**Background**

Fitters and maintenance crews work at ceiling height on upper floors that have no goods lift. Today they carry tower parts up by hand. A specialist maker of access equipment, selling through dealers, wants a tracked, stair-climbing work platform for one person and tools. Dealers will service it with ordinary hand tools.

**Goals**

- Raise 150 kg to a deck height of 3.8 m within 40 s, on level floors, with no setting-up.
- Climb and descend 32° stairs (175 mm risers, 280 mm goings), empty and lowered, and hold there without power.
- Travel at 2 km/h on the level.
- Do 40 full lifts and 20 flights on one charge.
- Give a standing area of at least 0.8 × 0.6 m, entered at no more than 0.7 m above the floor.
- With a dead supply, let someone on the ground bring the person down, free the machine for towing and reach the batteries.

**Constraints**

- Pass a doorway 900 mm wide and 2.0 m high, and turn round on a landing 2.0 m square.
- Mass no more than 800 kg, for the sake of the stairs.
- EN 280: guard rails, toe boards, harness points, overload and tilt protection. Allow 500 N on the rails and a 200 N sideways push by the person.
- Outdoor use in rain and grit; no marks on finished floors.
- Wearing parts renewable at the dealer's without special tools.
- 200 machines a year, at a factory cost of about €15,000 each, tooling included. Processes and suppliers are open.

---

**What the stairs and the raised deck ask**

The parts add up to an estimated 810 kg. Fourth rollers and a wider chassis would add about 25, so I size the travel gear for 835. Raised, the worst place for 150 kg is by the gate, 1.1 m behind the mast. With about 110 kg of basket at 0.51 m, the moment is 150 × 9.81 × 1.1 + 110 × 9.81 × 0.51 = 2.2 kN m. A 200 N push at 4.9 m adds 1.0 kN m at the floor.

**1. Keep three nosings under the tracks**

Nosings lie 330 mm apart. Idler and sprocket stand 1,169 mm apart, so three are always under the flat run; at 900 mm there would at times be two. The tub's rear lower edge is cut off 70 mm at 45°. Uncut, it would lie 20 mm below the floor at the foot of a 32° flight; cut, it clears by 17 mm.

**2. Drive each track by its own geared motor**

- Need: 835 × 9.81 × sin 32° × 0.160 m / 2 = 347 N m per sprocket.
- Available: 4.3 N m × 100, less about 10% loss, gives 387 N m; 770 N m for short peaks.
- The 16 N m spring brake holds 1,600 N m at the sprocket.
- Full torque lasts to 2,000 rpm, or 0.34 m/s on stairs. On the level, 3,750 rpm gives 2.3 km/h.
- Fourteen teeth is the smallest count at which the track's guide lugs clear the drive's 240 mm flange.

The drive's own bearings carry the sprocket. A 15 mm plate takes the drive to the tub with four M12 screws.

**3. Let one roller carry half the machine**

At the top nosing one roller a side may take 4.1 kN, 85 mm from the frame. On the axle's 24 mm shank that is 257 MPa, hence 42CrMo4; fatigue at the shank's sharp shoulder has yet to be worked out. Each wheel runs on two 6205 bearings behind a seal, greased from outside. Backing off a screw lets each idler slide back 50 mm for changing the track.

**4. A mast with three moving sections**

A scissor lift with 1.4 m arms needs three pairs. With 70 mm arms and a 65 mm floor folded on the 510 mm chassis, its deck would stand near 785 mm, over the entry limit. A mast beside the standing area leaves the deck at 600 mm.

Two moving sections would need 1,600 mm of stroke plus 445 mm of overlap, too tall for the door. Three need 1,067 mm each. The fixed section is the slimmest; the widest carries the basket.

At the fixed section's foot, beside its service opening, 3.1 kN m over 148 cm³ is 21 MPa; outdoor wind and tilt bring that to 4.6 kN m and about 31 MPa. In overall bending the 4 mm walls are therefore lightly stressed, but the stress where the pads press on them is still to be worked out. Four M16 screws hold the foot, at up to 9.6 kN each, or about 14 with wind and tilt.

**5. A telescopic cylinder lifts, and pads guide**

A short ram with chains would need chains and sheaves between the sections, where there is only 10 mm. A bought three-stage cylinder stands inside instead. Its smallest stage gives 5.6 kN at 70 bar; load and pad friction need about 4.3 kN. The two larger stages give 11.1 and 21.8 kN for similar loads. The heads float 2 mm on cushions, so the cylinder isn't asked to guide.

Acetal pads sit near the corners, where the walls are stiff, about 400 mm apart at full stroke. Weight alone presses them with 5.5 kN at each end. The loaded mast would stick on the way down at a friction of about 0.29, so the lanes are greased.

**6. Weigh the deck, not the oil**

Pad friction of about 1.1 kN would hide a 15 kg overload in the cylinder's pressure. The deck therefore hangs on two plate load cells beside the mast, and lifting stops at 165 kg. Their M16 joints hold by friction: an estimated 2,020 N m before slip against 1,700 N m applied, still to be tested. Two hardened 10 mm dowels at each end, 96 mm apart, back up so thin a margin. Alone they would take 17.7 kN each, at 225 MPa. Sleeved bolts with 3 mm of gap catch the deck if a cell breaks.

**7. A light cage, with strength at the gate**

Rails are 30 × 30 × 2 mm S355 tube, 1,100 mm high. The rear posts have 4 mm walls, since they carry the gate. The front posts stand 160 mm outboard of the beams, where 500 N at the top rail would put 550 N m on the 3 mm floor pan. A stub of beam tube under the pan therefore carries each. The gate's top bar stands at 1,100 mm like the rails; at 1,088 it would fall short of EN 280. The leaves open inward and close against steel stops; 500 N at a free edge puts 2.5 kN on each stop.

**8. Energy, cables and hoses**

Forty lifts at 120 A for 32 s take 43 Ah, and twenty flights about 8 Ah. Two 12 V, 100 Ah lithium batteries in series cover that. They weigh 26 kg, where lead-acid would weigh 62, but must be charged above freezing. On the way down a flight the motors charge them too, and full or freezing batteries refuse that charge. Power cables run through disconnect, fuse and contactor to the motor controller. A coiled lead climbs inside the mast through smooth bushes. One hose feeds the cylinder through a pipe whose hexagon lies outside the mast.

**9. Work with a dead supply**

The deck lies over the battery cover, which is the price of a low entry. A pull at the rear lowers the deck by gravity, and a held handle lifts both brakes. A hand pump raises the deck until a pin can prop it, which takes about 105 strokes. The pin is also the pump's lever.

**Making the pieces**

- Chassis, mast and brackets: laser-cut and folded steel, welded in jigs. Folds need room for their radii, and the mast is of S355MC, a cold-forming grade, for its tight ones.
- Rails: sawn tube, with one bending radius of 90 mm.
- Rollers and idlers: sand-cast iron, turned at treads and bearing seats.
- Sprockets: laser-cut wear plate, milled at rim and bore.
- Axles and hub caps: turned; journals ground.
- Wear pads: moulded, since 9,600 a year repay a mould; even walls and 1° of draft.
- Lead bushes and board case: printed PA12, too few for moulds.
- Bought: tracks, drives, cylinder, power pack, load cells, batteries, controls, hinges and folding step.

**Assembly and service**

1. Weld and coat chassis, mast sections, basket and gate leaves.
2. Screw each drive to its plate on the bench, then to the tub; add sprockets, wheels and tracks.
3. Fit power pack, controls and batteries, fill the tank, then fit the covers.
4. Build the mast from the inside out, shimming the pads.
5. Lower the mast onto its dowels and screw it down from above.
6. Lower the basket over it; fit catch bolts, then load cells. With their screws tight, ream the dowel holes and drive the dowels in.
7. Hang the gate, connect the hand control, bleed and test.

With the mast cap off, wells in the corners reach every upper pad.

**Against the brief**

- 3.8 m: met, 0.60 + 3 × 1.067 m. 150 kg: forces suffice by calculation; proof load to be tested.
- 40 s: met by calculation, 32 s.
- No setting-up: missed outdoors. The tracks resist about 2.7 kN m sideways against a 1.0 kN m push. Outdoor wind adds about 1.0 kN m (2.4 m² × 100 N/m² × 4 m) and the 1.5° at which the tilt switch trips about 0.5 (960 kg × 9.81 × 2 m × sin 1.5°). That makes 2.5 and leaves too thin a margin, so the tracks must stand 60 mm further apart. At 795 kg the machine then resists about 2.9 kN m. How the tub's mounts and leads move with its sides is to be worked out, and stability is to be tested.
- Stairs: missed. Torque covers the weight, with only 40 N m a side left for drag, which must be measured, but the idler's centre, 120 mm up, lies below the first nosing, so the tread must grip the riser. With half the weight at each end that needs a friction of about 1, so each idler's centre must stand well above the nosing, and a fourth roller keep the flat run. The tub's front edge, 60 mm up, would then hang below the rising track and strike the nosing; its shape under the mast is to be worked out. So is how the drives brake on the way down when the batteries refuse charge. The lowest nosing under the flat run may lie 330 mm ahead of the sprocket; whether the weight always stays uphill of it, so that the machine can't tip back, must be worked out before release.
- Holding without power: the brakes suffice by calculation, 1,600 against 347 N m; the tracks' grip on the nosings is to be tested.
- 2 km/h: met by calculation, 2.3.
- One charge: about 51 of 100 Ah; to be tested.
- Standing area: met, 955 × 668 mm with the hand control hung up. Entry: met, with the deck at 600 mm, the top of the sill under the gate at 700 and a step at 300.
- Dead supply: provided for, though the pumping is slow; to be tested.
- Doorway: met, 790 mm wide and 1,734 high; with the tracks 60 mm further apart it is 850 wide, with 25 mm clear on each side. Landing: met, 1.72 m turning circle about the tracks' middle, and 1.75 m with the wider tracks.
- 800 kg: missed, by an estimated 10 kg, although lithium batteries save 36 kg and a battery floor of 8 mm instead of 12 saves 10. The fourth rollers would add about 10 and the wider chassis 15. Mast walls of 3 mm must save 40, which gives about 795 kg, to be weighed; the walls under the pads are to be worked out.
- EN 280: rail, gate and toe-board heights, two harness points, overload trip and tilt switch are provided. Rail and harness loads are to be tested.
- Rain and grit: gaskets and seals fitted; to be tested. Floor marks: met, non-marking tracks.
- Service: to be tested. Upper pads and tracks need only hand tools. The wheels' bearings are press fits, so dealers are supplied with wheels that have their bearings fitted. Changing the lower pads is still to be tried.
- €15,000: not costed; the lithium batteries' price is to be worked out too. Folded sheet, plain tube, bought drives and a single plastic mould serve it.

**Next**

The model that follows still lacks these changes.

1. Raise the idlers, add the fourth rollers and reshape the tub's front edge; release waits for these.
2. Set the tracks 60 mm further apart; release waits for this too.
3. Thin the mast walls and redo the stability sum, for tipping back on stairs too; release waits for this as well.
4. Let the drives brake on stairs with full or freezing batteries; release waits for this too.

design.py (build123d, millimetres) builds the pieces and their assembly, and ends with product, the parts list, where each made piece names the folder of its shop programs. Its other words: bodies: what moves as one, the first standing still; joins: how the copies of a body hold; joints: a tree, each at 0 in the pose drawn; stops: copies that meet at the end of a range; couples: gears, screws, belts and cables; followers: pushed along until they touch; rolls: how it runs on the floor; cables: drawn only; order: each copy with the way it comes from, and how far; show: about six seconds of the product at work; along: threaded on before the wire is fixed; carries: the load of its use; yearly: how many are made in a year; spec: the ratings, loads, sizes and flows of such a product; drives: what moves each axis; tools: tool points with their payload; tolerances: datums, sizes and fits that matter, by piece. Part 1 of 5:

FILE: design.py
"""Tracked vertical mast lift, 3.8 m deck height, 150 kg. The mast end is the front (-x); the near side is -y."""

import math

from build123d import *


SIDES = {"near": -1, "far": 1}
UP = (Align.CENTER, Align.CENTER, Align.MIN)
DOWN = (Align.CENTER, Align.CENTER, Align.MAX)
CLEAR = {3: 3.4, 4: 4.5, 5: 5.5, 6: 6.6, 8: 9, 10: 11, 12: 13.5, 16: 17.5}  # clearance holes by thread
BEND_R = {2: 2, 3: 4, 4: 4, 8: 10}  # inside radius by sheet thickness

# Rubber track 150 x 72 x 44
TRACK_Y, TRACK_W, LINKS = 320, 150, 44
CARCASS, TREAD, CORD = 18, 12, 12  # the cords lie 12 under the running face
TRACK_T = CARCASS + TREAD
LUG_H, LUG_IN, LUG_OUT = 26, 13, 29  # guide lugs, from the track's middle
TRACK_HOLE, TRACK_EDGE, EDGE_DROP, TREAD_DROP = (40, 20), 22, 6, 11  # toward its edges the track thins on both faces
CROSS_RIB, CROSS_RIB_Y = (16, 17, 1.5), 62  # the ends of the cross bars stand out inside, beside the rollers' lanes

# Wheels; their z points outward from the track's middle
SPROCKET_X, SPROCKET_R, TEETH = 555, 148, 14
SPROCKET_Z = SPROCKET_R + TRACK_T
TOOTH_TIP_R, TOOTH_ROOT_W, TOOTH_TIP_W, TOOTH_T = 165, 34, 16, 16
SPROCKET_T, SPROCKET_BOSS_D = 20, 244
SPROCKET_PCD, SPROCKET_BOLTS, SPROCKET_PHASE = 215, 5, 8
IDLER_X, IDLER_R, IDLER_W = -614, 90, 22
IDLER_Z = IDLER_R + TRACK_T
IDLER_RIM_R, IDLER_WEB, IDLER_HUB_R = 76, 10, 34
IDLER_WINDOWS, IDLER_WINDOW_R, IDLER_WINDOW_W, IDLER_WINDOW_ARC = 6, 57, 20, 24
ROLLER_X, ROLLER_STEP, ROLLER_R = -232, 286, 64
ROLLER_XS = [ROLLER_X + k * ROLLER_STEP for k in range(3)]
ROLLER_Z = ROLLER_R + TRACK_T
ROLLER_HALF, ROLLER_FLANGE, ROLLER_WAIST_R, ROLLER_ROOT = 52, 35, 35, 28
ROLLER_DISH_R, ROLLER_FLOOR_R, ROLLER_EDGE = 57, 48, 2
HUB_HALF, HUB_WAIST_D, SEAT_D = 40, 45, 51.98  # a seat 52 N7 in each end, with a shoulder to press to
BEARING_BORE, BEARING_D, BEARING_W = 25, 52, 15  # ball bearing 6205 C3
JOURNAL_D, TOMMY_D, TOMMY_Z = 24.99, 8, -64  # 25 g6, on which the inner rings slide, and the cross hole by which an axle is held against its nut
BEARING_ZS = (-32, 14)
SEAL_W = 7  # shaft seal DIN 3760, 32 x 52 x 7; its lip faces the dirt, so that old grease is driven out past it
CLIP_Z = BEARING_ZS[1] + BEARING_W + 0.4  # the circlip, with the end play
SHAFT_GROOVE_D, SHAFT_GROOVE_W, SHAFT_CLIP_T = 23.9, 1.3, 1.2  # DIN 471, 25 x 1.2
CAP_D, CAP_H, CAP_SPIGOT_D, CAP_SPIGOT_H, NIPPLE_D = 66, 10, 52.04, 6, 8
AXLE_END, AXLE_SHOULDER_D, AXLE_BODY_D, AXLE_NECK = 33, 32, 44, -42
AXLE_SHANK_D, AXLE_SHANK_L, AXLE_THREAD, AXLE_THREAD_L, AXLE_RELIEF_D, AXLE_RELIEF_W = 24, 12, 20, 33, 16.4, 5
AXLE_PLAY, LEAD_IN = 0.04, 1

# Chassis
FRONT_X, REAR_X, TOP_Z, BOTTOM_Z = -690, 740, 510, 60
TUB_Y, WALL, CROSS_T = 220, 10, 6  # the sides, and the plates across them
TUB_IN, BAY_X0, BAY_X1 = TUB_Y - WALL, FRONT_X + CROSS_T, REAR_X - CROSS_T
TAIL = 70  # the tub's rear edge is cut off at 45 degrees, so that it clears the floor at the foot of the stairs
TAIL_INSIDE = TAIL + CROSS_T * (math.sqrt(2) - 1)
BULKHEAD_XS = (-315, 425)
BELLY_Z, BELLY_X0, BELLY_X1 = 132, BULKHEAD_XS[0] + CROSS_T / 2, BULKHEAD_XS[1] - CROSS_T / 2
MAST_FLOOR_T, BATTERY_FLOOR_T = 16, 8
FLOOR_Z = BELLY_Z + BATTERY_FLOOR_T
FENDER_Y, FENDER_T, BAND_Z, TRAY_T = 385, 4, 410, 3
BULKHEAD_TOP = TOP_Z - FENDER_T
WEB_X, CLINCH_D = 180, 8.7  # web inside the fender beside the rear tie-down, and holes of the covers' nuts
NOSE_Z, NOSE_FOOT_Z = 350, 290
TIE_XS, TIE_Z, TIE_L, TIE_W = (-585, 235), 463, 85, 42
TOOL_WINDOW = [(285, 422), (665, 422), (665, 478), (345, 478)]
MAST_WINDOW = [(-660, 245), (-393, 245), (-373, 265), (-373, 340), (-418, 385), (-660, 385)]
PLUG_X, PLUG_Z, PLUG_PLATE, PLUG_SCREW_X, PLUG_OPENING = -130, 334, (204, 112), 90, (125, 52)
PLUG_OPENING_Z, PLUG_EAR_X = PLUG_Z + 18, 74
CHARGER_X, CHARGER_Z, CHARGER_PANE, CHARGER_SCREW_X, CHARGER_OPENING = 128, 347, (256, 82), 116, (170, 58)
CHARGER_EAR_X, PANE_T, PANE_HOLE_D = 100, 4, 9
COVER_Y, COVER_T, COVER_SCREW_Y, COVER_SPANS = 290, 3, 272, ((-335, 421), (423, 735))
COVER_SCREW_XS = ((-280, 290), (465, 700))
STRIP_XS, STRIP_W = (-324, 422, 722), 24  # flush with the fenders and welded from below, under the covers' ends and their joint
GASKET_T, GASKET_SQUEEZE, GASKET_END, GASKET_SIDE = 2, 0.3, 10, 30
COVER_Z = TOP_Z + GASKET_T - GASKET_SQUEEZE
PULL, PULL_RIM, PULL_XS = (40, 110, 20), 6, (-160, 245)  # closed finger cups in the battery cover
VENT, VENT_AT, VENT_STEP, VENTS = (40, 10), (-150, 475), 40, 6  # the battery bay breathes sideways into the fenders, out of the rain
SIDE_HOLES, SIDE_HOLE_D = ((-351, 249), (679, 355)), 6
FRAME_T, FRAME_X0, FRAME_BOTTOM, FRAME_TOP, LOBE_R = 15, -300, 135, 185, 32
DRIVE_PLATE, DRIVE_SPIGOT_D, DRIVE_PCD, DRIVE_SCREWS, DRIVE_ACCESS_D = 230, 140, 165, 8, 196
PLATE_BOLTS, PLATE_DOWEL_AT, PLATE_GAP = (198, 188), (99, -60), 8  # the plate is screwed to the tub from outside with the drive on it
DOWEL_D, DOWEL_L, DOWEL_IN, DOWEL_HOLE_D = 10, 20, 12, 10.5  # ISO 2338; they guide drive plate and mast foot to their screws
FRAME_FACE = TUB_Y + FRAME_T - TRACK_Y  # the frame's outer face, in a wheel's coordinates
GUIDE, GUIDE_WALL, GUIDE_R, GUIDE_L, GUIDE_END_T = 60, 5, 10, 170, 16  # EN 10219 hollow section
GUIDE_BORE, GUIDE_BORE_R = 51, 2  # broached, which takes out the seam and the corners
GUIDE_Y = TUB_Y + GUIDE / 2
SLIDE, SLIDE_R, SLIDE_NOSE, SLIDE_L, SLIDE_TRAVEL = 50, 2, 30, 222, 50
GUIDE_X0 = IDLER_X + AXLE_BODY_D / 2 + SLIDE_TRAVEL  # the axle stops on the guide's mouth
SLIDE_FACE = GUIDE_Y + SLIDE / 2 - TRACK_Y
SLIDE_TAIL_X = IDLER_X - SLIDE_NOSE + SLIDE_L
TENSION_D, TENSION_L = 16, 90
LEDGE, LEDGE_X, LEDGE_Z, LEDGE_SCREW_X = (240, 25), 560, 290, 100
SHELF, SHELF_T, SHELF_NOTCH = (250, 412), 5, (72, 23)  # the notch passes the bulkhead unions
SHELF_Z = LEDGE_Z + SHELF_T
PANEL, PANEL_Z, PANEL_DEPTH, PANEL_T = (280, 104), 452, 40, 2  # ground panel
PANEL_X = BAY_X1 - PANEL_DEPTH + PANEL_T  # its front face
BUSH_L, CONTACTS_L, PANEL_NUT_H = 13, 34, 5
PANEL_HOLES = {"stop": (-100, 22.3), "key": (-45, 22.3), "lift": (0, 12.2), "pull": (48, 12.2), "release": (100, 12.2)}
# A folding step under the gate halves the climb to the deck; it is folded up for travel
RUNG, RUNG_Z, RUNG_PIN_D, RUNG_PLAY = (300, 130, 24), 300, 12, 0.5  # width, reach from the pins and thickness; its top when let down
RUNG_BASE, RUNG_EAR_T, RUNG_BOLTS = (370, 100, 4), 8, (344, 70)
RUNG_AXIS_Z, RUNG_AXIS_OUT = RUNG_Z - RUNG[2] / 2, RUNG_BASE[2] + RUNG[2] / 2 + RUNG_PLAY
HOSE_Y, HOSE_Z, PORT_Z, PORT_D = -172, 163, 175, 60  # hose and leads pass the front bulkhead here, beside the mast
TRIM_T, TRIM_LIP = 2, 4  # grommets and edge strips
LOOM_Z, LOOM_WINDOW = 420, (360, 110, 12)  # window in the rear bulkhead
STOWED_SENSORS, SENSOR_GAP, SENSOR_L = [(-160, 462), (160, 462)], 4, 55  # y and z on the front bulkhead; each faces a deck bracket and serves one channel
EARTH_AT = (-185, 330)  # on the rear bulkhead
BEACON_AT, BUFFER_X, BUFFER_H = (615, -325), 570, 18
FENDER_LEADS = {12: (615, 460), 16: (300, 440)}  # glands from the tub into the near fender, by thread
CLIP_T = 0.8
LEVER_X, LEVER_Y, LEVER_Z, LEVER_CLIP_XS, MAINS_X, MAINS_Y = 305, -358, 440, (430, 595), 500, -290
PIN_D, PIN_L, GRIP_L, PIN_COLLAR = 12, 322, 90, (16, 4, 16)  # the collar: diameter, width, and the bare steel between it and the grip
# A hand pump in the far fender raises the deck off the covers when the supply is dead
HAND_PUMP_AT, HAND_PUMP, HAND_PUMP_LUG_T, HAND_PUMP_SWING = (400, 300), (80, 50, 50), 12, 25
HAND_PUMP_SCREWS, HAND_PUMP_NOSE, PUMP_PORT_STEP = ((35, 0), (85, 0)), 20, 24
# Its pipes end on bulkhead unions (ISO 8434-1, 8L, M14 x 1.5) behind the batteries' bay, and made-up hoses go on from there
UNION_XS, UNION_Z, UNION_THREAD, UNION_HOLE_D, UNION_BORE = (545, 585), 450, (14, 1.5), 14.5, 6
UNION_HEX, UNION_ENDS, UNION_NUT, UNION_NUT_THREAD = (19, 6), (10, 27), (17, 14.5), 8  # the ends: thread outside the hexagon, and through the wall

# Mast: section 1 is fixed, section 4 carries the basket
MAST_X, MAST_L, MAST_W, MAST_T, MAST_GAP = -510, 280, 230, 4, 10
MAST_GRADE = "S355MC"  # the halves are of the cold-forming grade of S355, to EN 10149-2, which takes their tight folds
STROKE = 3200 / 3
FOOT_Z, FOOT_T = BOTTOM_Z + MAST_FLOOR_T, 20
SECTION = {n: (MAST_L - 2 * (4 - n) * (MAST_T + MAST_GAP), MAST_W - 2 * (4 - n) * (MAST_T + MAST_GAP)) for n in (1, 2, 3, 4)}
HEAD_T, HEAD_Z = 12, {2: 1616, 3: 1644, 4: 1672}
LIP_T, LIP_H = 3, 5  # by which a pad hooks over the end of its section
# The ends are stepped, so that each section's pad screws lie clear of the next one's pads
SECTION_Z = {1: (FOOT_Z + FOOT_T, HEAD_Z[2] - LIP_T - 1), 2: (100, HEAD_Z[3] - LIP_T - 1), 3: (122, HEAD_Z[4] - LIP_T - 1), 4: (144, 1729)}
# The pads run in greased lanes, 400 apart at full stroke; their acetal is the sliding grade with 20% PTFE
PAD, PAD_T, PAD_LANE, PAD_SCREW = (50, 24), 8.1, 20, 10  # close to the corners, where the walls are stiff
SHIM_T = 1.5  # chosen from 0.5 to 3 for each pad, to leave 0.25 of play on the coated sections
PAD_WALL, PAD_RIM, PAD_RIB, PAD_ROOT_R, PAD_DRAFT, INSERT_D, INSERT_L = 3, 3, 1.8, 0.8, 1, 6, 5
POCKET, POCKETS_X, BOSS_POCKETS = (9, 8), -32, [(-7.5, -7.2, 15, 3.4), (-7.5, 7.2, 15, 3.4), (-2.2, 0, 4.4, 7.4)]  # they keep the pad's walls even
COLLAR_W, COLLAR_T, COLLAR_X = 20, 5, 60  # stiffens the foot of each rear wall, on which the deck's moment bears
ARCH = (100, 60)  # the moving sections come down over pipe and leads, and astride the prop pin
VALVE_WINDOW, PROP_HOLE, PROP_HOLE_D = (100, 170), (18, 1000), 13  # in the sides of the fixed section; the pin passes between coil and cylinder
LEAD_CLAMP_AT, LEAD_CLAMP_REACH, LEAD_CLAMP_T, LEAD_D = (-54, -48), 12, 1.6, 7  # holds the coiled lead on the foot
FOOT_WING, FOOT_BOLT_STEPS, FOOT_DOWEL_AT, FOOT_ACCESS_D = (124, 332), (84, 280), (14, 152), 26  # screwed down from above, beside the mast
RAM_X, RAM_FOOT_BOLT_Y, COIL_X = 38, 25, -60  # from the mast's middle
RAM_D, RAM_BORE = (85, 63, 45, 32), (73, 53, 37)  # barrel and three stages
RAM_COLLAR_D, RAM_NECK_D, RAM_EAR_T, RAM_EARS = {2: 85, 3: 66, 4: 48}, {2: 66, 3: 48}, 10, {2: (102, 90), 3: (86, 20)}  # ears: span and angle
# Each head lies on cushions, 5 thick when free, and floats round their sleeved screws: the pads guide the mast, and the cylinder only lifts
CUSHION_D, CUSHION_T, FLOAT_SLEEVE_D, FLOAT = 30, 4, 10, 2
VALVE_X, VALVE_H, PIPE_Z, SOLENOID_Z, PIPE_THREAD = -19, 72, 122, 154, (16.66, 1.337, 12)  # holding valve and its G3/8 port
PIPE_L, PIPE_HEX, ELBOW = 140, (22, 10), 22  # the feed pipe's hexagon lies outside the mast, clear of the foot's screws
BUSH_D, BUSH_THROAT_D, BUSH_RIM, BUSH_SCREW_Y = 68, 58, 3, -45  # bell-mouthed guides for the coiled lead
MAST_CAP, MAST_CAP_H, MAST_CAP_T, CAP_SCREW_Y, CAP_NOTCH = (300, 250), 16, 2, 85, (50, 35, 5)  # the notch: its middle, length and depth
LEAD_XS, LEAD_Z, LEAD_HOLE_D, MAST_CLIP_ZS = (22, 52), 1702, 16.3, (900, 1400)  # glands for the weighing module and the hand control in the far side
JUNCTION_AT, JUNCTION = (32, 52), (56, 24, 28)
CASING_HOLES = {"front": [(118, 1704), (102, 1704), (59, 502)], "rear": [(x, z) for x in (10, 106) for z in (1560, 1652)]}
CASING_NOTCH = (75, 16, 1692)  # from the seam, width, bottom
CASING_SCREW_Y, CASING_SCREW_Z = 80, 318
CLEAT, CLEAT_X, CLEAT_Z = (50, 30, 20), -578, 1655
RAIL_PAD, RAIL_PAD_Z, RAIL_SCREW_Y = (130, 50, 8), 1625, 45
BRACKET_T, BRACKET_W, BRACKET_H, BRACKET_TAB, DECK_BOLT_X = 8, 70, 84, 35, 100

# Basket
DECK_Z, DECK_X, DECK_Y, DECK_T, PAN_T = 600, 700, 370, 2, 3
PAN_Z = DECK_Z - DECK_T - PAN_T  # underside of the floor pan, which the tread plate covers
BEAM_W, BEAM_H, BEAM_WALL, BEAM_Y, TUBE_R = 40, 60, 3, 160, 5
BEAM_Z = PAN_Z - BEAM_H
STEP_L, STEP_H, STEP_R = 90, 40, 6
# The deck hangs on two moment-compensated plate load cells, one beside each side of the mast: the front end of each is screwed to a pad on the
# outer section, the rear end to a cheek on a deck beam. They read the weight alone, wherever it stands
# Friction carries the deck's moment at each end: the screws are class 10.9, on washers of 300 HV, tightened to 280 N m with the seats dry and free of paint
CELL, CELL_Z, CELL_END_X, CELL_BOLTS, CELL_WINDOW = (260, 120, 40), 670, 90, (44, 84), (70, 76, 16)  # length, height, thickness; each end's four M16
CELL_SEAT, CELL_PAD_T, CHEEK_T, CHEEK_FOOT, CHEEK_LAP, CHEEK_PLAY = (80, 120), 20, 10, 200, 30, 2
CELL_DOWELS, CELL_DOWEL_L = [(0, -48), (0, 48)], 50  # at each end, reamed through when the screws are tight; they back up the friction
CELL_Y, CHEEK_Y = MAST_W / 2 + CELL_PAD_T, BEAM_Y + BEAM_W / 2
CELL_SHIM_T = CHEEK_Y - CELL_Y - CELL[2]  # chosen from 3 to 7, so that the screws draw no cell sideways
# Four sleeved bolts pass through the brackets without touching them; they catch the deck if a cell should break
SLEEVE_HOLE_D, SLEEVE_D, SLEEVE_WALL, CATCH_GAP = 20.25, 20, 3, 3
BRACKET_Z = BEAM_Z - CATCH_GAP
SLEEVE_Z = BRACKET_Z - BRACKET_T - CATCH_GAP
MODULE_X, MODULE, MODULE_SCREW_Y = -336, (40, 110, 28), 45  # adds up the cells' signals, under the floor pan
RIB_XS, RIB_W, RIB_H, RIB_T, TREAD_BOLT_Y = (-205, 340), 44, 26, 3, 320
TREAD_X0, TREAD_X1, TREAD_W = -290, 665, 668
WELL = (304, 280)  # opening for the mast
TOE_Z, TOE_LIP = 590, 20
TOE_TOP, SILL_TOP = DECK_Z + 150, DECK_Z + 100  # EN 280, from the tread plate
SIDE_PANEL, SIDE_PANEL_T, SIDE_PANEL_XS, RIVET_EDGE, RIVET_HOLE_D = (300, 150), 1.5, (-352, 458), 18, 5
RAIL, RAIL_WALL, RAIL_R, RAIL_BEND = 30, 2, 4, 90
REAR_POST_WALL, REAR_POST_R = 4, 6  # the rear posts carry the gate and a harness anchor
RAIL_Y, POST_XS, LOOP_X = DECK_Y - RAIL / 2, (-298, DECK_X - RAIL / 2), -677  # the front posts' stubs just clear the cells' cheeks
RAIL_TOP = DECK_Z + 1100
RAIL_ZS = (1160, RAIL_TOP - RAIL / 2)
POST_Z = PAN_Z + PAN_T
ANCHOR_D, ANCHOR_LEG, ANCHOR_FOOT, ANCHOR_R = 12, 91, 37, 18
GUSSET, GUSSET_T, GUSSET_LIP = (290, 130, 70), 4, 25  # widths at top and bottom, height; its lip lies under the top rail
# The gusset only catches the rails: it stands clear of pad, sleeves and washers, so that all weight goes through the cells
GUSSET_GAP, GUSSET_SLEEVE_D, GUSSET_SLEEVE_L, GUSSET_SLOT = 12, 12, 20, (26, 18)
HANGER_L, HANGER_H, HANGER_Z, HANGER_STOP_H, HANGER_STOP_T = 308, 60, 1480, 75, 4
GUARD_XS, GUARD_T, GUARD_LIP, GUARD_PLAY = (392, 574), 2, 26, 1  # a plate that hangs by a hook on the far mid rail
GUARD_EDGE = [(392, 1125), (420, 1065), (386, 925), (386, 820), (670, 820), (670, 1030), (644, 1070), (600, 1056), (574, 1075)]
GUARD_SLOT, GUARD_SLOT_AT, GUARD_SLOT_ANGLE, GUARD_KNOB_AT = (75, 34), (463, 1024), 66, (543, 952)
KEEPER_W, KEEPER_T, KEEPER_TONGUE, KEEPER_TAIL = 40, 3, 26, 16  # the knob clamps a keeper whose tongue lies under the rail
GATE_Z, GATE_H, GATE_GAP, GATE_Y = 1425, 555, 8, 313  # middle height, height, free edge and stile from the middle
HINGE_ZS, HINGE_H, HINGE_T, HINGE_OFFSET = (1250, 1600), 80, 5, 16
HINGE_BOLT_Z = {-1: 27, 1: 21}  # on the post and on the gate
HINGE_X, HINGE_Y, HINGE_BOLT_Y = POST_XS[1] - RAIL / 2 - HINGE_OFFSET, (RAIL_Y + GATE_Y) / 2, (RAIL_Y - GATE_Y) / 2
GATE_STOP_T = 10
HINGE_SLEEVE_D, HINGE_SLEEVE_WALL, HINGE_SLEEVE_HOLE_D = 12, 1.5, 12.1  # keep the hinge screws from crushing the tubes
LEAD_PLUG_AT, LEAD_WAY, LEAD_PLUG_L = (-245, 90, 1340), (1, 0, -1), 170
CONTROL_AT, CRADLE, CRADLE_T, CONTROL_SCREWS = (440, 130), (270, 140, 245), 2, (160, 70)
HOOK_W, HOOK_L = RAIL + 2, 45

BATTERY, BATTERY_XS, BATTERY_Y, POST_AT = (330, 172, 220), (-120, 230), 114, (125, -50)
BATTERY_TRAY, BATTERY_TRAY_T, LINER_W = (339, 181, 30), 2, 20  # 2.5 of room all round the case, which a foam strip takes up
CLAMP_XS, CLAMP_BAR, CLAMP_ROD_L = (-295, 55, 405), (720, 30, 8), 260
PACK_AT, PACK_AXIS, PACK_FEET = (0, -85), 85, [(x, y) for x in (-120, -60) for y in (-82, 82)]
TANK, TANK_Y = (370, 215, 156), -115  # 11 l inside: 8.2 l of oil, of which the cylinder takes 5.9
BREATHER_AT, BREATHER_H = (130, 50), 124  # at the end that is uphill on stairs; it stands clear of the oil at 35 degrees either way
DISCONNECT, LINK, LINK_DEPTH = (130, 60, 90), (100, 34, 48), 34  # the link is drawn out through the side by its handle
CONTROLLER_AT, CONTROLLER, CONTROLLER_HOLES = (515, 95), (150, 170, 55), (130, 150)
CONTROLLER_FOOT_T, EAR_T = 5, 3
BOARD_AT, BOARD, BOARD_T, BOARD_HOLES, STANDOFF_H = (511, -100), (130, 130), 1.6, (96, 110), 10
HEADER_Y, HEADER_FLANGE, HEADER_SHROUD, HEADER_H, LOOM_PLUG_H = 42, (88, 32), (80, 24), 20, 30  # one sealed plug joins the whole loom to the board
HEADER_ROWS, HEADER_STEP, HEADER_HOLE_D = (16, 16, 16), 4, 1.6
CASE, CASE_WALL, CASE_FLANGE, CASE_FLANGE_T, CASE_SCREWS = (142, 142), 3, (150, 170), 4, (110, 156)  # a sealed hood over the board
CASE_Z = SHELF_Z + GASKET_T - GASKET_SQUEEZE
BOARD_TOP = SHELF_Z + STANDOFF_H + BOARD_T
DEVICE_X, DEVICE_Y, EAR_STEP = 663, {"contactor": 148, "fuse": 36, "tilt": -45, "horn": -140}, 66
SHELF_PORT_AT, SHELF_PORT = (617, 0), (38, 280, 12)
RATIO = 100  # planetary final drive
MOTOR_D, MOTOR_Z0, MOTOR_Z1, SHAFT_D, TAIL_SHAFT_D = 120, -250, -100, 14, 19
DRIVE_HUB_D, DRIVE_FLANGE_D, DRIVE_BEARING, DRIVE_BEARING_ZS = 180, 240, (110, 140, 16), (-36, 0)
BRAKE_D, BRAKE_L, BRAKE_PCD, BRAKE_DISC, BRAKE_PLATE, BRAKE_HUB_D = 128, 48.4, 112, 9, 7, 34
MOTOR_STUD_ZS = (-229, -209, -189)  # the motor's terminals
# Hand release: one Bowden cable draws both brakes' levers together along the motors' axis, the wire pulling one and the sheath pushing the other
RELEASE_Z, RELEASE_R, RELEASE_HEAD, RELEASE_SWING, RELEASE_PULL = 29, 86, (12, 10, 14), 9, 28
YOKE_R, YOKE_T, YOKE_W, YOKE_PIN_D, WIRE_D, SHEATH_D = 67, 4, 16, 8, 2, 5
ADJUSTER_L, WIRE_CLAMP_L, PULL_L = 16, 8, 40

# Screws and nuts by thread: across flats or head diameter, height, and socket
PITCH = {3: 0.5, 4: 0.7, 5: 0.8, 6: 1, 8: 1.25, 10: 1.5, 12: 1.75, 16: 2, 20: 2.5}
HEX_HEAD = {5: (8, 3.5), 6: (10, 4), 8: (13, 5.3), 12: (18, 7.5), 16: (24, 10)}  # ISO 4017
CAP_HEAD = {3: (5.5, 3, 2.5), 5: (8.5, 5, 4), 6: (10, 6, 5), 8: (13, 8, 6), 10: (16, 10, 8), 12: (18, 12, 10), 16: (24, 16, 14)}  # ISO 4762
BUTTON_HEAD = {5: (9.5, 2.75, 3), 6: (10.5, 3.3, 4), 8: (14, 4.4, 5)}  # ISO 7380
SUNK_HEAD_D = 26.9  # ISO 10642, M12
LOCK_NUT = {5: (8, 4.7, 6.2), 6: (10, 5.2, 7), 8: (13, 6.8, 9.2), 12: (18, 10.8, 14.4), 20: (30, 18, 24)}  # ISO 7040
WASHER = {6: (6.4, 12, 1.6), 12: (13, 24, 2.5), 16: (17, 30, 3), 20: (21, 37, 3)}  # ISO 7089
LARGE_WASHER = {6: (6.4, 18, 1.6), 8: (8.4, 24, 2), 12: (13, 37, 3)}  # ISO 7093
GLAND = {12: (15, 6.5, 22), 16: (19, 10, 25)}  # across flats, bore and height


def polar(r, angle):
    return r * math.cos(math.radians(angle)), r * math.sin(math.radians(angle))


def ring_of(d, count, phase=0):
    return [polar(d / 2, phase + 360 * k / count) for k in range(count)]


def corners(length, width):
    return [(a * length / 2, b * width / 2) for a in (-1, 1) for b in (-1, 1)]


def outline(points, r=0):
    """A polygon with its corners rounded."""
    with BuildSketch() as sketch:
        Polygon(*points, align=None)
        if r:
            fillet(sketch.vertices(), r)
    face = sketch.face()
    return face if face.normal_at().Z > 0 else -face


def folded(points, t):
    """Section of a sheet whose left face follows the points round square corners."""
    ways = [(Vector(b) - Vector(a)).normalized() for a, b in zip(points, points[1:])]
    rights = [Vector(w.Y, -w.X) * t for w in ways]
    left = [Vector(p) for p in points]
    right = [p + s for p, s in zip(left, [rights[0], *(a + b for a, b in zip(rights, rights[1:])), rights[-1]])]
    with BuildSketch() as sketch:
        Polygon(*right, *left[::-1], align=None)
        for k in range(1, len(points) - 1):
            inner, outer = (left[k], right[k]) if ways[k - 1].cross(ways[k]).Z > 0 else (right[k], left[k])
            fillet(sketch.vertices().sort_by_distance(outer)[0], BEND_R[t] + t)
            fillet(sketch.vertices().sort_by_distance(inner)[0], BEND_R[t])
    return sketch.sketch


def tube_section(w, h, wall, r):
    with BuildSketch() as sketch:
        RectangleRounded(w, h, r)
        RectangleRounded(w - 2 * wall, h - 2 * wall, r - wall, mode=Mode.SUBTRACT)
    return sketch.sketch


def turned(profile):
    """A round piece about z from its half section of (radius, z); a third figure rounds that corner."""
    with BuildPart() as piece:
        with BuildSketch(Plane.XZ) as section:
            add(outline([corner[:2] for corner in profile]))
            for r, z, rounding in (corner for corner in profile if len(corner) == 3):
                fillet(section.vertices().sort_by_distance((r, z))[0], rounding)
        revolve(axis=Axis.Z)
    return piece.part


def mirrored(half):
    """A section that is alike on both sides of z = 0, from its upper half."""
    return [(r, -z, *rounding) for r, z, *rounding in half if z] + half[::-1]


def holes(points, d, plane, depth, both=False):
    """Round holes at points of a plane, to be subtracted."""
    with BuildPart() as pins:
        with BuildSketch(plane):
            with Locations(*points):
                Circle(d / 2)
        extrude(amount=depth, both=both)
    return pins.part


def tray(length, width, height, t):
    """A sheet with four edges folded up and relieved corners; its underside lies on z = 0."""
    relief = BEND_R[t] + 2 * t
    with BuildPart() as pan:
        for plane, span, run in ((Plane.XZ, length, width), (Plane.YZ, width, length)):
            with BuildSketch(plane):
                add(folded([(span / 2, height), (span / 2, 0), (-span / 2, 0), (-span / 2, height)], t))
            extrude(amount=run / 2 - relief, both=True)
    return pan.part


# ---------------------------------------------------------------- chassis weldment

def tub_side(near):
    with BuildPart() as side:
        with BuildSketch(Plane.XZ):
            add(outline([(BAY_X0, BOTTOM_Z), (BELLY_X0, BOTTOM_Z), (BELLY_X0, BELLY_Z), (BELLY_X1, BELLY_Z), (BELLY_X1, BOTTOM_Z),
                         (REAR_X - TAIL, BOTTOM_Z), (BAY_X1, BOTTOM_Z + TAIL - CROSS_T), (BAY_X1, TOP_Z - FENDER_T), (BAY_X0, TOP_Z - FENDER_T)]))
            add(outline(MAST_WINDOW, 8), mode=Mode.SUBTRACT)
            with Locations((SPROCKET_X, SPROCKET_Z)):
                Circle(DRIVE_ACCESS_D / 2, mode=Mode.SUBTRACT)
                with Locations(*corners(*PLATE_BOLTS)):
                    Circle(6, mode=Mode.SUBTRACT)  # M12
                with Locations(*[(x, z if near else -z) for x, z in PLATE_DOWELS]):
                    Circle(DOWEL_HOLE_D / 2, mode=Mode.SUBTRACT)
            with Locations(VENT_AT):
                with GridLocations(VENT_STEP, 0, VENTS, 1):
                    SlotOverall(*VENT, rotation=90, mode=Mode.SUBTRACT)
            if near:
                with Locations(*SIDE_HOLES):
                    Circle(SIDE_HOLE_D / 2, mode=Mode.SUBTRACT)
                with Locations((PLUG_X, PLUG_OPENING_Z - 12)):
                    RectangleRounded(PLUG_OPENING[0], PLUG_OPENING[1] + 24, 6, mode=Mode.SUBTRACT)
                with Locations((CHARGER_X, CHARGER_Z)):
                    RectangleRounded(*CHARGER_OPENING, 6, mode=Mode.SUBTRACT)
                for d, spot in FENDER_LEADS.items():
                    with Locations(spot):
                        Circle(d / 2, mode=Mode.SUBTRACT)  # M12 and M16 x 1.5
                with Locations(*SIDE_SCREWS, *EAR_SCREWS):
                    Circle(3, mode=Mode.SUBTRACT)  # M6
            else:
                with Locations(*[(x, UNION_Z) for x in UNION_XS]):
                    Circle(UNION_HOLE_D / 2, mode=Mode.SUBTRACT)
        extrude(amount=WALL / 2, both=True)
    return side.part


PLATE_DOWELS = [(s * PLATE_DOWEL_AT[0], s * PLATE_DOWEL_AT[1]) for s in (-1, 1)]
SIDE_SCREWS = [(x + s * step, z) for x, step, z in ((PLUG_X, PLUG_SCREW_X, PLUG_Z), (CHARGER_X, CHARGER_SCREW_X, CHARGER_Z)) for s in (-1, 1)]
EAR_SCREWS = [(x + s * step, z + 20) for x, step, z in ((PLUG_X, PLUG_EAR_X, PLUG_Z), (CHARGER_X, CHARGER_EAR_X, CHARGER_Z)) for s in (-1, 1)]


def make_near_tub_side():
    return tub_side(True)


def make_far_tub_side():
    return tub_side(False)


def end_plate_face(wing_z, root_z, foot_z):
    half = [(TUB_Y, foot_z), (TUB_Y, root_z), (FENDER_Y, wing_z), (FENDER_Y, TOP_Z)]
    with BuildSketch() as sketch:
        add(outline(half + [(-y, z) for y, z in half[::-1]]))
        fillet([v for v in sketch.vertices() if abs(v.X) > TUB_Y + 1], BEND_R[FENDER_T] + FENDER_T)
    return sketch.sketch


def make_front_plate():
    with BuildPart() as plate:
        with BuildSketch(Plane.YZ):
            add(end_plate_face(NOSE_Z, NOSE_FOOT_Z, BOTTOM_Z))
        extrude(amount=CROSS_T / 2, both=True)
    return plate.part


RUNG_SPOTS = [(y, RUNG_AXIS_Z + z) for y, z in corners(*RUNG_BOLTS)]


def make_rear_plate():
    with BuildPart() as plate:
        with BuildSketch(Plane.YZ):
            add(end_plate_face(BAND_Z, BAND_Z, BOTTOM_Z + TAIL_INSIDE))
            with Locations((0, PANEL_Z)):
                RectangleRounded(PANEL[0] - 12, PANEL[1] - 12, 8, mode=Mode.SUBTRACT)  # ground panel
            with Locations(*RUNG_SPOTS):
                Circle(CLEAR[8] / 2, mode=Mode.SUBTRACT)  # for the folding step
        extrude(amount=CROSS_T / 2, both=True)
    return plate.part


def bulkhead(front):
    with BuildPart() as plate:
        with BuildSketch(Plane.YZ):
            with Locations((0, BOTTOM_Z)):
                Rectangle(2 * TUB_IN, BULKHEAD_TOP - BOTTOM_Z, align=(Align.CENTER, Align.MIN))
            if front:
                with Locations((HOSE_Y, PORT_Z)):
                    Circle(PORT_D / 2, mode=Mode.SUBTRACT)
                with Locations(*STOWED_SENSORS):
                    Circle(9, mode=Mode.SUBTRACT)  # M18 x 1
            else:
                with Locations((0, LOOM_Z)):
                    RectangleRounded(*LOOM_WINDOW, mode=Mode.SUBTRACT)
                with Locations(EARTH_AT):
                    Circle(3, mode=Mode.SUBTRACT)  # M6, kept bare for the earth lug
        extrude(amount=CROSS_T / 2, both=True)
    return plate.part


def make_front_bulkhead():
    return bulkhead(True)


def make_rear_bulkhead():
    return bulkhead(False)


FOOT_BOLTS = corners(*FOOT_BOLT_STEPS)
FOOT_DOWELS = [(FOOT_DOWEL_AT[0], s * FOOT_DOWEL_AT[1]) for s in (-1, 1)]


def make_mast_floor():
    """Its origin lies under the mast's middle."""
    x0, x1 = BAY_X0 - MAST_X, BELLY_X0 - CROSS_T - MAST_X
    with BuildPart() as floor:
        with BuildSketch():
            with Locations(((x0 + x1) / 2, 0)):
                Rectangle(x1 - x0, 2 * TUB_IN)
            with Locations((x1 - 25, -150), (x1 - 25, 150)):
                Circle(10, mode=Mode.SUBTRACT)  # drains
            with Locations(*RAM_FOOT_BOLTS):
                Circle(15, mode=Mode.SUBTRACT)  # the cylinder's screws come out through these
            with Locations(*FOOT_BOLTS):
                Circle(8, mode=Mode.SUBTRACT)  # M16
            with Locations(*FOOT_DOWELS):
                Circle(DOWEL_D / 2, mode=Mode.SUBTRACT)
        extrude(amount=MAST_FLOOR_T)
    return floor.part


FLOOR_THREADS = [(x, BATTERY_Y) for x in CLAMP_XS] + [(PACK_AT[0] + x, PACK_AT[1] + y) for x, y in PACK_FEET]


def make_battery_floor():
    with BuildPart() as floor:
        with BuildSketch():
            with Locations(((BELLY_X0 + BELLY_X1) / 2, 0)):
                Rectangle(BELLY_X1 - BELLY_X0, 2 * TUB_IN)
            with Locations((BELLY_X1 - 40, 10)):
                Circle(10, mode=Mode.SUBTRACT)  # drain
            with Locations(*FLOOR_THREADS):
                Circle(4, mode=Mode.SUBTRACT)  # M8
        extrude(amount=BATTERY_FLOOR_T)
    return floor.part


MOTOR_FLOOR_XS = (BELLY_X1 + CROSS_T, REAR_X - TAIL_INSIDE)


def make_motor_floor():
    with BuildPart() as floor:
        with BuildSketch():
            Rectangle(MOTOR_FLOOR_XS[1] - MOTOR_FLOOR_XS[0], 2 * TUB_IN)
            Circle(10, mode=Mode.SUBTRACT)  # drain
        extrude(amount=CROSS_T)
    return floor.part


def make_tail_plate():
    """Lies corner to corner between the motor floor and the rear plate."""
    with BuildPart() as plate:
        with BuildSketch():
            Rectangle((TAIL_INSIDE - CROSS_T) * math.sqrt(2), 2 * TUB_IN, align=(Align.MIN, Align.CENTER))
        extrude(amount=-CROSS_T)
    return plate.part


def fender(side):
    """Wing over the track, folded down into the band with the tie-down slots."""
    section = [(side * (TUB_Y - WALL / 2), TOP_Z), (side * FENDER_Y, TOP_Z), (side * FENDER_Y, BAND_Z)]
    with BuildPart() as wing:
        with BuildSketch(Plane.YZ.offset(BAY_X0)):
            add(folded(section[::side], FENDER_T))
        extrude(amount=BAY_X1 - BAY_X0)
        with BuildSketch(Plane.XZ.offset(-side * FENDER_Y)):
            with Locations(*[(x, TIE_Z) for x in TIE_XS]):
                SlotOverall(TIE_L, TIE_W)
            add(outline(TOOL_WINDOW, 8))
        extrude(amount=FENDER_T, both=True, mode=Mode.SUBTRACT)
        top = Plane.XY.offset(TOP_Z)
        add(holes([(x, side * COVER_SCREW_Y) for xs in COVER_SCREW_XS for x in xs], CLINCH_D, top, -FENDER_T), mode=Mode.SUBTRACT)
        if side < 0:
            add(holes([BEACON_AT], LEAD_HOLE_D, top, -FENDER_T), mode=Mode.SUBTRACT)
    return wing.part


def make_near_fender():
    return fender(-1)


def make_far_fender():
    return fender(1)


WEB = (FENDER_Y - FENDER_T - TUB_Y, TOP_Z - FENDER_T - BAND_Z - TRAY_T)


def make_fender_web():
    with BuildPart() as web:
        with BuildSketch(Plane.YZ) as plan:
            Rectangle(*WEB)
            chamfer(plan.vertices(), 8)  # clear of the fold and the seams
        extrude(amount=FENDER_T / 2, both=True)
    return web.part


CLIP_SPOTS = [(x, LEVER_Y) for x in LEVER_CLIP_XS] + [(MAINS_X + 12, MAINS_Y)]
PUMP_SPOTS = [(HAND_PUMP_AT[0] + x, HAND_PUMP_AT[1] + y) for x, y in HAND_PUMP_SCREWS]


def make_fender_tray():
    """Closes the fender from below; on the far side it lies turned over. The holes that a side leaves free drain it."""
    with BuildPart() as plate:
        with BuildSketch():
            add(outline([(BAY_X0, -FENDER_Y + FENDER_T), (BAY_X1, -FENDER_Y + FENDER_T), (BAY_X1, -TUB_Y), (BAY_X0, -TUB_Y)]))
            with Locations(*CLIP_SPOTS):
                Circle(CLEAR[5] / 2, mode=Mode.SUBTRACT)
            with Locations(*[(x, -y) for x, y in PUMP_SPOTS]):
                Circle(CLEAR[8] / 2, mode=Mode.SUBTRACT)
        extrude(amount=TRAY_T / 2, both=True)
    return plate.part


def make_cover_strip():
    with BuildPart() as strip:
        with BuildSketch():
            Rectangle(STRIP_W, 2 * TUB_Y - WALL)
        extrude(amount=FENDER_T)
    return strip.part


def make_track_frame():
    x1 = SPROCKET_X - DRIVE_PLATE / 2 - PLATE_GAP
    with BuildPart() as frame:
        with BuildSketch(Plane.XZ):
            add(outline([(FRAME_X0, FRAME_BOTTOM), (x1, FRAME_BOTTOM), (x1, FRAME_TOP), (FRAME_X0, FRAME_TOP)]))
            with Locations(*[(x, ROLLER_Z - LOBE_R) for x in ROLLER_XS]):
                add(outline([(-LOBE_R, 0), (LOBE_R, 0), (2 * LOBE_R, 100), (-2 * LOBE_R, 100)], 20))
            with Locations(*[(x, ROLLER_Z) for x in ROLLER_XS]):
                Circle(AXLE_SHANK_D / 2, mode=Mode.SUBTRACT)
        extrude(amount=FRAME_T / 2, both=True)
    return frame.part


DRIVE_BOLTS = ring_of(DRIVE_PCD, DRIVE_SCREWS, 180 / DRIVE_SCREWS)


def make_drive_plate():
    with BuildPart() as plate:
        with BuildSketch():
            RectangleRounded(DRIVE_PLATE, DRIVE_PLATE - 10, 16)
            Circle(DRIVE_SPIGOT_D / 2, mode=Mode.SUBTRACT)  # H8 for the travel drive's spigot
            for points, d in ((DRIVE_BOLTS, CLEAR[10]), (corners(*PLATE_BOLTS), CLEAR[12]), (PLATE_DOWELS, DOWEL_D)):
                with Locations(*points):
                    Circle(d / 2, mode=Mode.SUBTRACT)
        extrude(amount=-FRAME_T)
        chamfer(plate.faces().sort_by(Axis.Z)[-1].edges().filter_by(GeomType.CIRCLE).sort_by(SortBy.RADIUS)[-1], LEAD_IN)
    return plate.part


def make_idler_guide():
    with BuildPart() as guide:
        with BuildSketch(Plane.YZ):
            RectangleRounded(GUIDE, GUIDE, GUIDE_R)
            RectangleRounded(GUIDE_BORE, GUIDE_BORE, GUIDE_BORE_R, mode=Mode.SUBTRACT)
        extrude(amount=GUIDE_L)
    return guide.part


def make_guide_end():
    with BuildPart() as plate:
        with BuildSketch():
            RectangleRounded(GUIDE, GUIDE, GUIDE_R)
            Circle(TENSION_D / 2, mode=Mode.SUBTRACT)  # M16
        extrude(amount=GUIDE_END_T)
    return plate.part


def make_shelf_ledge():
    with BuildPart() as ledge:
        with BuildSketch():
            Rectangle(*LEDGE)
            with Locations((-LEDGE_SCREW_X, 0), (LEDGE_SCREW_X, 0)):
                Circle(3, mode=Mode.SUBTRACT)  # M6
        extrude(amount=-WALL)
    return ledge.part


def make_ground_panel():
    with BuildPart() as panel:
        add(tray(*PANEL, PANEL_DEPTH, PANEL_T))
        for x, d in PANEL_HOLES.values():
            add(holes([(x, 0)], d, Plane.XY, PANEL_T), mode=Mode.SUBTRACT)
    return panel.part


# ---------------------------------------------------------------- covers and mounts

def cover_screws(k):
    return [(x, s * COVER_SCREW_Y) for x in COVER_SCREW_XS[k] for s in (-1, 1)]


def top_cover(k):
    x0, x1 = COVER_SPANS[k]
    with BuildPart() as cover:
        with BuildSketch():
            with Locations(((x0 + x1) / 2, 0)):
                RectangleRounded(x1 - x0, 2 * COVER_Y, 8)
            with Locations(*cover_screws(k)):
                Circle(4, mode=Mode.SUBTRACT)
            if k:
                with Locations((BUFFER_X, -BEAM_Y), (BUFFER_X, BEAM_Y)):
                    Circle(CLEAR[8] / 2, mode=Mode.SUBTRACT)  # for the deck buffers
            else:
                with Locations(*[(x, 0) for x in PULL_XS]):
                    RectangleRounded(PULL[0] + 1, PULL[1] + 1, 6, mode=Mode.SUBTRACT)
        extrude(amount=COVER_T)
    return cover.part


def cover_gasket(k):
    x0, x1 = COVER_SPANS[k]
    with BuildPart() as gasket:
        with BuildSketch():
            with Locations(((x0 + x1) / 2, 0)):
                RectangleRounded(x1 - x0, 2 * COVER_Y, 8)
                RectangleRounded(x1 - x0 - 2 * GASKET_END, 2 * (COVER_Y - GASKET_SIDE), 8, mode=Mode.SUBTRACT)
            with Locations(*cover_screws(k)):
                Circle(4, mode=Mode.SUBTRACT)
        extrude(amount=-GASKET_T)
    return gasket.part


def make_battery_cover_gasket():
    return cover_gasket(0)


def make_motor_cover_gasket():
    return cover_gasket(1)


def make_battery_cover():
    return top_cover(0)


def make_motor_cover():
    return top_cover(1)


def make_disconnect_plate():
    with BuildPart() as plate:
        with BuildSketch():
            RectangleRounded(*PLUG_PLATE, 6)
            with Locations((0, PLUG_OPENING_Z - PLUG_Z)):
                RectangleRounded(*PLUG_OPENING, 5, mode=Mode.SUBTRACT)
            with Locations((0, -12)):
                SlotOverall(44, 17, rotation=90, mode=Mode.SUBTRACT)
            with Locations((-PLUG_SCREW_X, 0), (PLUG_SCREW_X, 0)):
                Circle(CLEAR[6] / 2, mode=Mode.SUBTRACT)
        extrude(amount=COVER_T)
    return plate.part

def make_charger_window():
    with BuildPart() as pane:
        with BuildSketch():
            RectangleRounded(*CHARGER_PANE, 8)
            with Locations((-CHARGER_SCREW_X, 0), (CHARGER_SCREW_X, 0)):
                Circle(PANE_HOLE_D / 2, mode=Mode.SUBTRACT)
        extrude(amount=PANE_T)
    return pane.part


def make_battery_tray():
    return tray(*BATTERY_TRAY, BATTERY_TRAY_T)


def make_tray_liner():
    """Foam strip round the inside of a battery tray, as the battery squeezes it."""
    with BuildPart() as liner:
        with BuildSketch(Plane.XY.offset(BATTERY_TRAY[2])):
            RectangleRounded(*(size - 2 * BATTERY_TRAY_T for size in BATTERY_TRAY[:2]), 8.5)
            RectangleRounded(*BATTERY[:2], 6, mode=Mode.SUBTRACT)
        extrude(amount=-LINER_W)
    return liner.part


def make_battery_clamp():
    with BuildPart() as bar:
        with BuildSketch():
            RectangleRounded(*CLAMP_BAR[:2], 5)
            with Locations(*[(x - CLAMP_XS[1], 0) for x in CLAMP_XS]):
                Circle(CLEAR[8] / 2, mode=Mode.SUBTRACT)
        extrude(amount=CLAMP_BAR[2])
    return bar.part


SHELF_SCREWS = [(LEDGE_X + x, y) for x, y in corners(2 * LEDGE_SCREW_X, 2 * TUB_IN - LEDGE[1])]
DEVICE_SCREWS = ([(CONTROLLER_AT[0] + x, CONTROLLER_AT[1] + y) for x, y in corners(*CONTROLLER_HOLES)]
                 + [(DEVICE_X, y + s * EAR_STEP / 2) for y in DEVICE_Y.values() for s in (-1, 1)])
BOARD_POSTS = [(BOARD_AT[0] + x, BOARD_AT[1] + y) for x, y in corners(*BOARD_HOLES)]
CASE_SPOTS = [(BOARD_AT[0] + x, BOARD_AT[1] + y) for x, y in corners(*CASE_SCREWS)]


def make_control_shelf():
    with BuildPart() as shelf:
        with BuildSketch():
            with Locations((LEDGE_X, 0)):
                RectangleRounded(*SHELF, 6)
            with Locations(SHELF_PORT_AT):
                RectangleRounded(*SHELF_PORT, mode=Mode.SUBTRACT)
            with Locations((sum(UNION_XS) / 2, SHELF[1] / 2)):
                RectangleRounded(SHELF_NOTCH[0], 2 * SHELF_NOTCH[1], 6, mode=Mode.SUBTRACT)
            for points, d in ((SHELF_SCREWS, CLEAR[6]), (DEVICE_SCREWS + CASE_SPOTS, 5), (BOARD_POSTS, 3), ([BOARD_AT], 4)):  # the last lets the board's case breathe
                with Locations(*points):
                    Circle(d / 2, mode=Mode.SUBTRACT)
        extrude(amount=SHELF_T)
    return shelf.part


HEADER_PINS = [((k - (count - 1) / 2) * HEADER_STEP, (row - 1) * HEADER_STEP) for row, count in enumerate(HEADER_ROWS) for k in range(count)]


def make_main_board():
    with BuildPart() as board:
        with BuildSketch():
            Rectangle(*BOARD)
            with Locations(*corners(*BOARD_HOLES)):
                Circle(1.6, mode=Mode.SUBTRACT)
            with Locations(*[(x, HEADER_Y + y) for x, y in HEADER_PINS]):
                Circle(HEADER_HOLE_D / 2, mode=Mode.SUBTRACT)
        extrude(amount=BOARD_T)
    return board.part


ROOF_H = BOARD_TOP + HEADER_H + GASKET_T - GASKET_SQUEEZE - CASE_Z  # its underside presses the header's seal


def make_board_case():
    with BuildPart() as case:
        with BuildSketch():
            RectangleRounded(*CASE, 3 * CASE_WALL)
        extrude(amount=ROOF_H + CASE_WALL)
        fillet(case.edges().group_by(Axis.Z)[-1], CASE_WALL)
        with BuildSketch():
            RectangleRounded(*CASE_FLANGE, 8)
            with Locations(*corners(*CASE_SCREWS)):
                Circle(CLEAR[5] / 2, mode=Mode.SUBTRACT)
        extrude(amount=CASE_FLANGE_T)
        with BuildSketch():
            RectangleRounded(CASE[0] - 2 * CASE_WALL, CASE[1] - 2 * CASE_WALL, 2 * CASE_WALL)
        extrude(amount=ROOF_H, mode=Mode.SUBTRACT)
        with BuildSketch(Plane.XY.offset(ROOF_H)):
            with Locations((0, HEADER_Y)):
                RectangleRounded(HEADER_SHROUD[0] + 2, HEADER_SHROUD[1] + 2, 5)
        extrude(amount=CASE_WALL, mode=Mode.SUBTRACT)
    return case.part


def make_case_gasket():
    with BuildPart() as gasket:
        with BuildSketch():
            RectangleRounded(*CASE_FLANGE, 8)
            RectangleRounded(CASE[0] - 2 * CASE_WALL, CASE[1] - 2 * CASE_WALL, 2 * CASE_WALL, mode=Mode.SUBTRACT)
            with Locations(*corners(*CASE_SCREWS)):
                Circle(CLEAR[5] / 2, mode=Mode.SUBTRACT)
        extrude(amount=GASKET_T)
    return gasket.part


# ---------------------------------------------------------------- running gear

SPROCKET_HOLES = ring_of(SPROCKET_PCD, SPROCKET_BOLTS, SPROCKET_PHASE)


def make_sprocket():
    root = math.sqrt(SPROCKET_R**2 - (TOOTH_ROOT_W / 2) ** 2)
    with BuildPart() as sprocket:
        with BuildSketch(Plane.XY.offset(-TOOTH_T / 2)) as plan:
            Circle(SPROCKET_R)
            with PolarLocations(0, TEETH, -90):
                add(outline([(root, -TOOTH_ROOT_W / 2), (TOOTH_TIP_R, -TOOTH_TIP_W / 2), (TOOTH_TIP_R, TOOTH_TIP_W / 2), (root, TOOTH_ROOT_W / 2)]))
            fillet(plan.vertices(), 6)
        extrude(amount=TOOTH_T)
        with Locations((0, 0, -TOOTH_T / 2)):
            Cylinder(SPROCKET_BOSS_D / 2, SPROCKET_T, align=UP)
        Hole(DRIVE_HUB_D / 2)  # H8 on the drive's hub
        chamfer(sprocket.faces().sort_by(Axis.Z)[-1].inner_wires()[0].edges(), LEAD_IN)
        with Locations(*SPROCKET_HOLES):
            Hole(CLEAR[12] / 2)
    return sprocket.part


HUB_SEATS = {side: [(SEAT_D / 2 + LEAD_IN / 2, side * HUB_HALF), (SEAT_D / 2, side * (HUB_HALF - LEAD_IN)), (SEAT_D / 2, z), (HUB_WAIST_D / 2, z)]
             for side, z in ((1, BEARING_ZS[1]), (-1, BEARING_ZS[0] + BEARING_W))}
HUB_BORE = HUB_SEATS[1] + HUB_SEATS[-1][::-1]
ROLLER_SIDE = [(ROLLER_FLOOR_R, HUB_HALF), (ROLLER_DISH_R, ROLLER_HALF), (ROLLER_R - ROLLER_EDGE, ROLLER_HALF), (ROLLER_R, ROLLER_HALF - ROLLER_EDGE),
               (ROLLER_R, ROLLER_FLANGE), (ROLLER_WAIST_R, ROLLER_ROOT, 6)]


def make_roller():
    """Two dished flanges that straddle the track's guide lugs."""
    return turned(mirrored(ROLLER_SIDE) + HUB_BORE)


IDLER_SIDE = [(IDLER_HUB_R, HUB_HALF), (IDLER_HUB_R + 1.5, IDLER_WEB / 2, 6), (IDLER_RIM_R - 4, IDLER_WEB / 2, 4),
              (IDLER_RIM_R, IDLER_W / 2), (IDLER_R - 2, IDLER_W / 2), (IDLER_R, IDLER_W / 2 - 2)]


def idler_window(grow=0):
    with BuildSketch() as sketch:
        SlotArc(CenterArc((0, 0), IDLER_WINDOW_R, -IDLER_WINDOW_ARC / 2, IDLER_WINDOW_ARC, mode=Mode.PRIVATE), IDLER_WINDOW_W + 2 * grow)
    return sketch.sketch


def make_idler():
    with BuildPart() as idler:
        add(turned(mirrored(IDLER_SIDE) + HUB_BORE))
        with BuildSketch():
            with PolarLocations(0, IDLER_WINDOWS):
                add(idler_window())
        extrude(amount=IDLER_W, both=True, mode=Mode.SUBTRACT)
    return idler.part


JOURNAL = [(0, AXLE_END), (JOURNAL_D / 2 - LEAD_IN / 2, AXLE_END), (JOURNAL_D / 2, AXLE_END - LEAD_IN / 2),
           (JOURNAL_D / 2, CLIP_Z + SHAFT_GROOVE_W), (SHAFT_GROOVE_D / 2, CLIP_Z + SHAFT_GROOVE_W), (SHAFT_GROOVE_D / 2, CLIP_Z), (JOURNAL_D / 2, CLIP_Z),
           (JOURNAL_D / 2, BEARING_ZS[0]), (AXLE_SHOULDER_D / 2 - LEAD_IN / 2, BEARING_ZS[0]), (AXLE_SHOULDER_D / 2, BEARING_ZS[0] - LEAD_IN),
           (AXLE_SHOULDER_D / 2, AXLE_NECK), (AXLE_BODY_D / 2, AXLE_NECK)]
SHANK_R = (AXLE_SHANK_D - AXLE_PLAY) / 2
THREAD_Z = FRAME_FACE - AXLE_SHANK_L
ROLLER_SHANK = [(AXLE_BODY_D / 2, FRAME_FACE), (SHANK_R, FRAME_FACE), (SHANK_R, THREAD_Z + LEAD_IN), (SHANK_R - LEAD_IN, THREAD_Z),
                (AXLE_RELIEF_D / 2, THREAD_Z), (AXLE_RELIEF_D / 2, THREAD_Z - AXLE_RELIEF_W), (AXLE_THREAD / 2, THREAD_Z - AXLE_RELIEF_W),
                (AXLE_THREAD / 2, THREAD_Z - AXLE_THREAD_L + 2), (AXLE_THREAD / 2 - 2, THREAD_Z - AXLE_THREAD_L), (0, THREAD_Z - AXLE_THREAD_L)]
IDLER_SHANK_END = SLIDE_FACE - SLIDE + 4
IDLER_SHANK = [(AXLE_BODY_D / 2, SLIDE_FACE), (SHANK_R, SLIDE_FACE), (SHANK_R, IDLER_SHANK_END + LEAD_IN), (SHANK_R - LEAD_IN, IDLER_SHANK_END), (0, IDLER_SHANK_END)]


def make_roller_axle():
    with BuildPart() as stub:
        add(turned(JOURNAL + ROLLER_SHANK))
        add(holes([(0, TOMMY_Z)], TOMMY_D, Plane.YZ, AXLE_BODY_D, True), mode=Mode.SUBTRACT)
    return stub.part


def make_idler_axle():
    return turned(JOURNAL + IDLER_SHANK)


def make_idler_slide():
    with BuildPart() as slide:
        with BuildSketch(Plane.YZ.offset(-SLIDE_NOSE)):
            RectangleRounded(SLIDE, SLIDE, SLIDE_R)
        extrude(amount=SLIDE_L)
        Hole(AXLE_SHANK_D / 2)
    return slide.part


HUB_CAP = [(NIPPLE_D / 2, -CAP_SPIGOT_H), (CAP_SPIGOT_D / 2 - LEAD_IN / 2, -CAP_SPIGOT_H), (CAP_SPIGOT_D / 2, LEAD_IN - CAP_SPIGOT_H), (CAP_SPIGOT_D / 2, 0),
           (CAP_D / 2, 0), (CAP_D / 2, CAP_H - 1.5), (CAP_D / 2 - 1.5, CAP_H), (NIPPLE_D / 2, CAP_H)]


def make_hub_cap():
    return turned(HUB_CAP)


TRACK_RISE = math.atan2(SPROCKET_Z - IDLER_Z, SPROCKET_X - IDLER_X)
TRACK_RUN = SPROCKET_X - IDLER_X


def track_link(k):
    """Where link k lies on the running face: x along the track, z outward."""
    big, small = (SPROCKET_R + CORD) * (math.pi + 2 * TRACK_RISE), (IDLER_R + CORD) * (math.pi - 2 * TRACK_RISE)
    s = k % LINKS / LINKS * (big + small + 2 * TRACK_RUN)
    top = math.pi / 2 + 2 * TRACK_RISE
    if s < big:
        centre, r, angle, run = (SPROCKET_X, SPROCKET_Z), SPROCKET_R, s / (SPROCKET_R + CORD) - math.pi / 2, 0
    elif s < big + TRACK_RUN:
        centre, r, angle, run = (SPROCKET_X, SPROCKET_Z), SPROCKET_R, top, s - big
    elif s < big + TRACK_RUN + small:
        centre, r, angle, run = (IDLER_X, IDLER_Z), IDLER_R, top + (s - big - TRACK_RUN) / (IDLER_R + CORD), 0
    else:
        centre, r, angle, run = (IDLER_X, IDLER_Z), IDLER_R, -math.pi / 2, s - big - TRACK_RUN - small
    out, along = Vector(math.cos(angle), 0, math.sin(angle)), Vector(-math.sin(angle), 0, math.cos(angle))
    return Plane(Vector(centre[0], 0, centre[1]) + out * r + along * run, along, out).location


def track_loop(grow):
    top = 90 + math.degrees(2 * TRACK_RISE)
    with BuildSketch() as sketch:
        with BuildLine():
            rear = CenterArc((SPROCKET_X, SPROCKET_Z), SPROCKET_R + grow, -90, top + 90)
            front = CenterArc((IDLER_X, IDLER_Z), IDLER_R + grow, top, 270 - top)
            Line(rear @ 1, front @ 0)
            Line(front @ 1, rear @ 0)
        make_face()
    return sketch.sketch
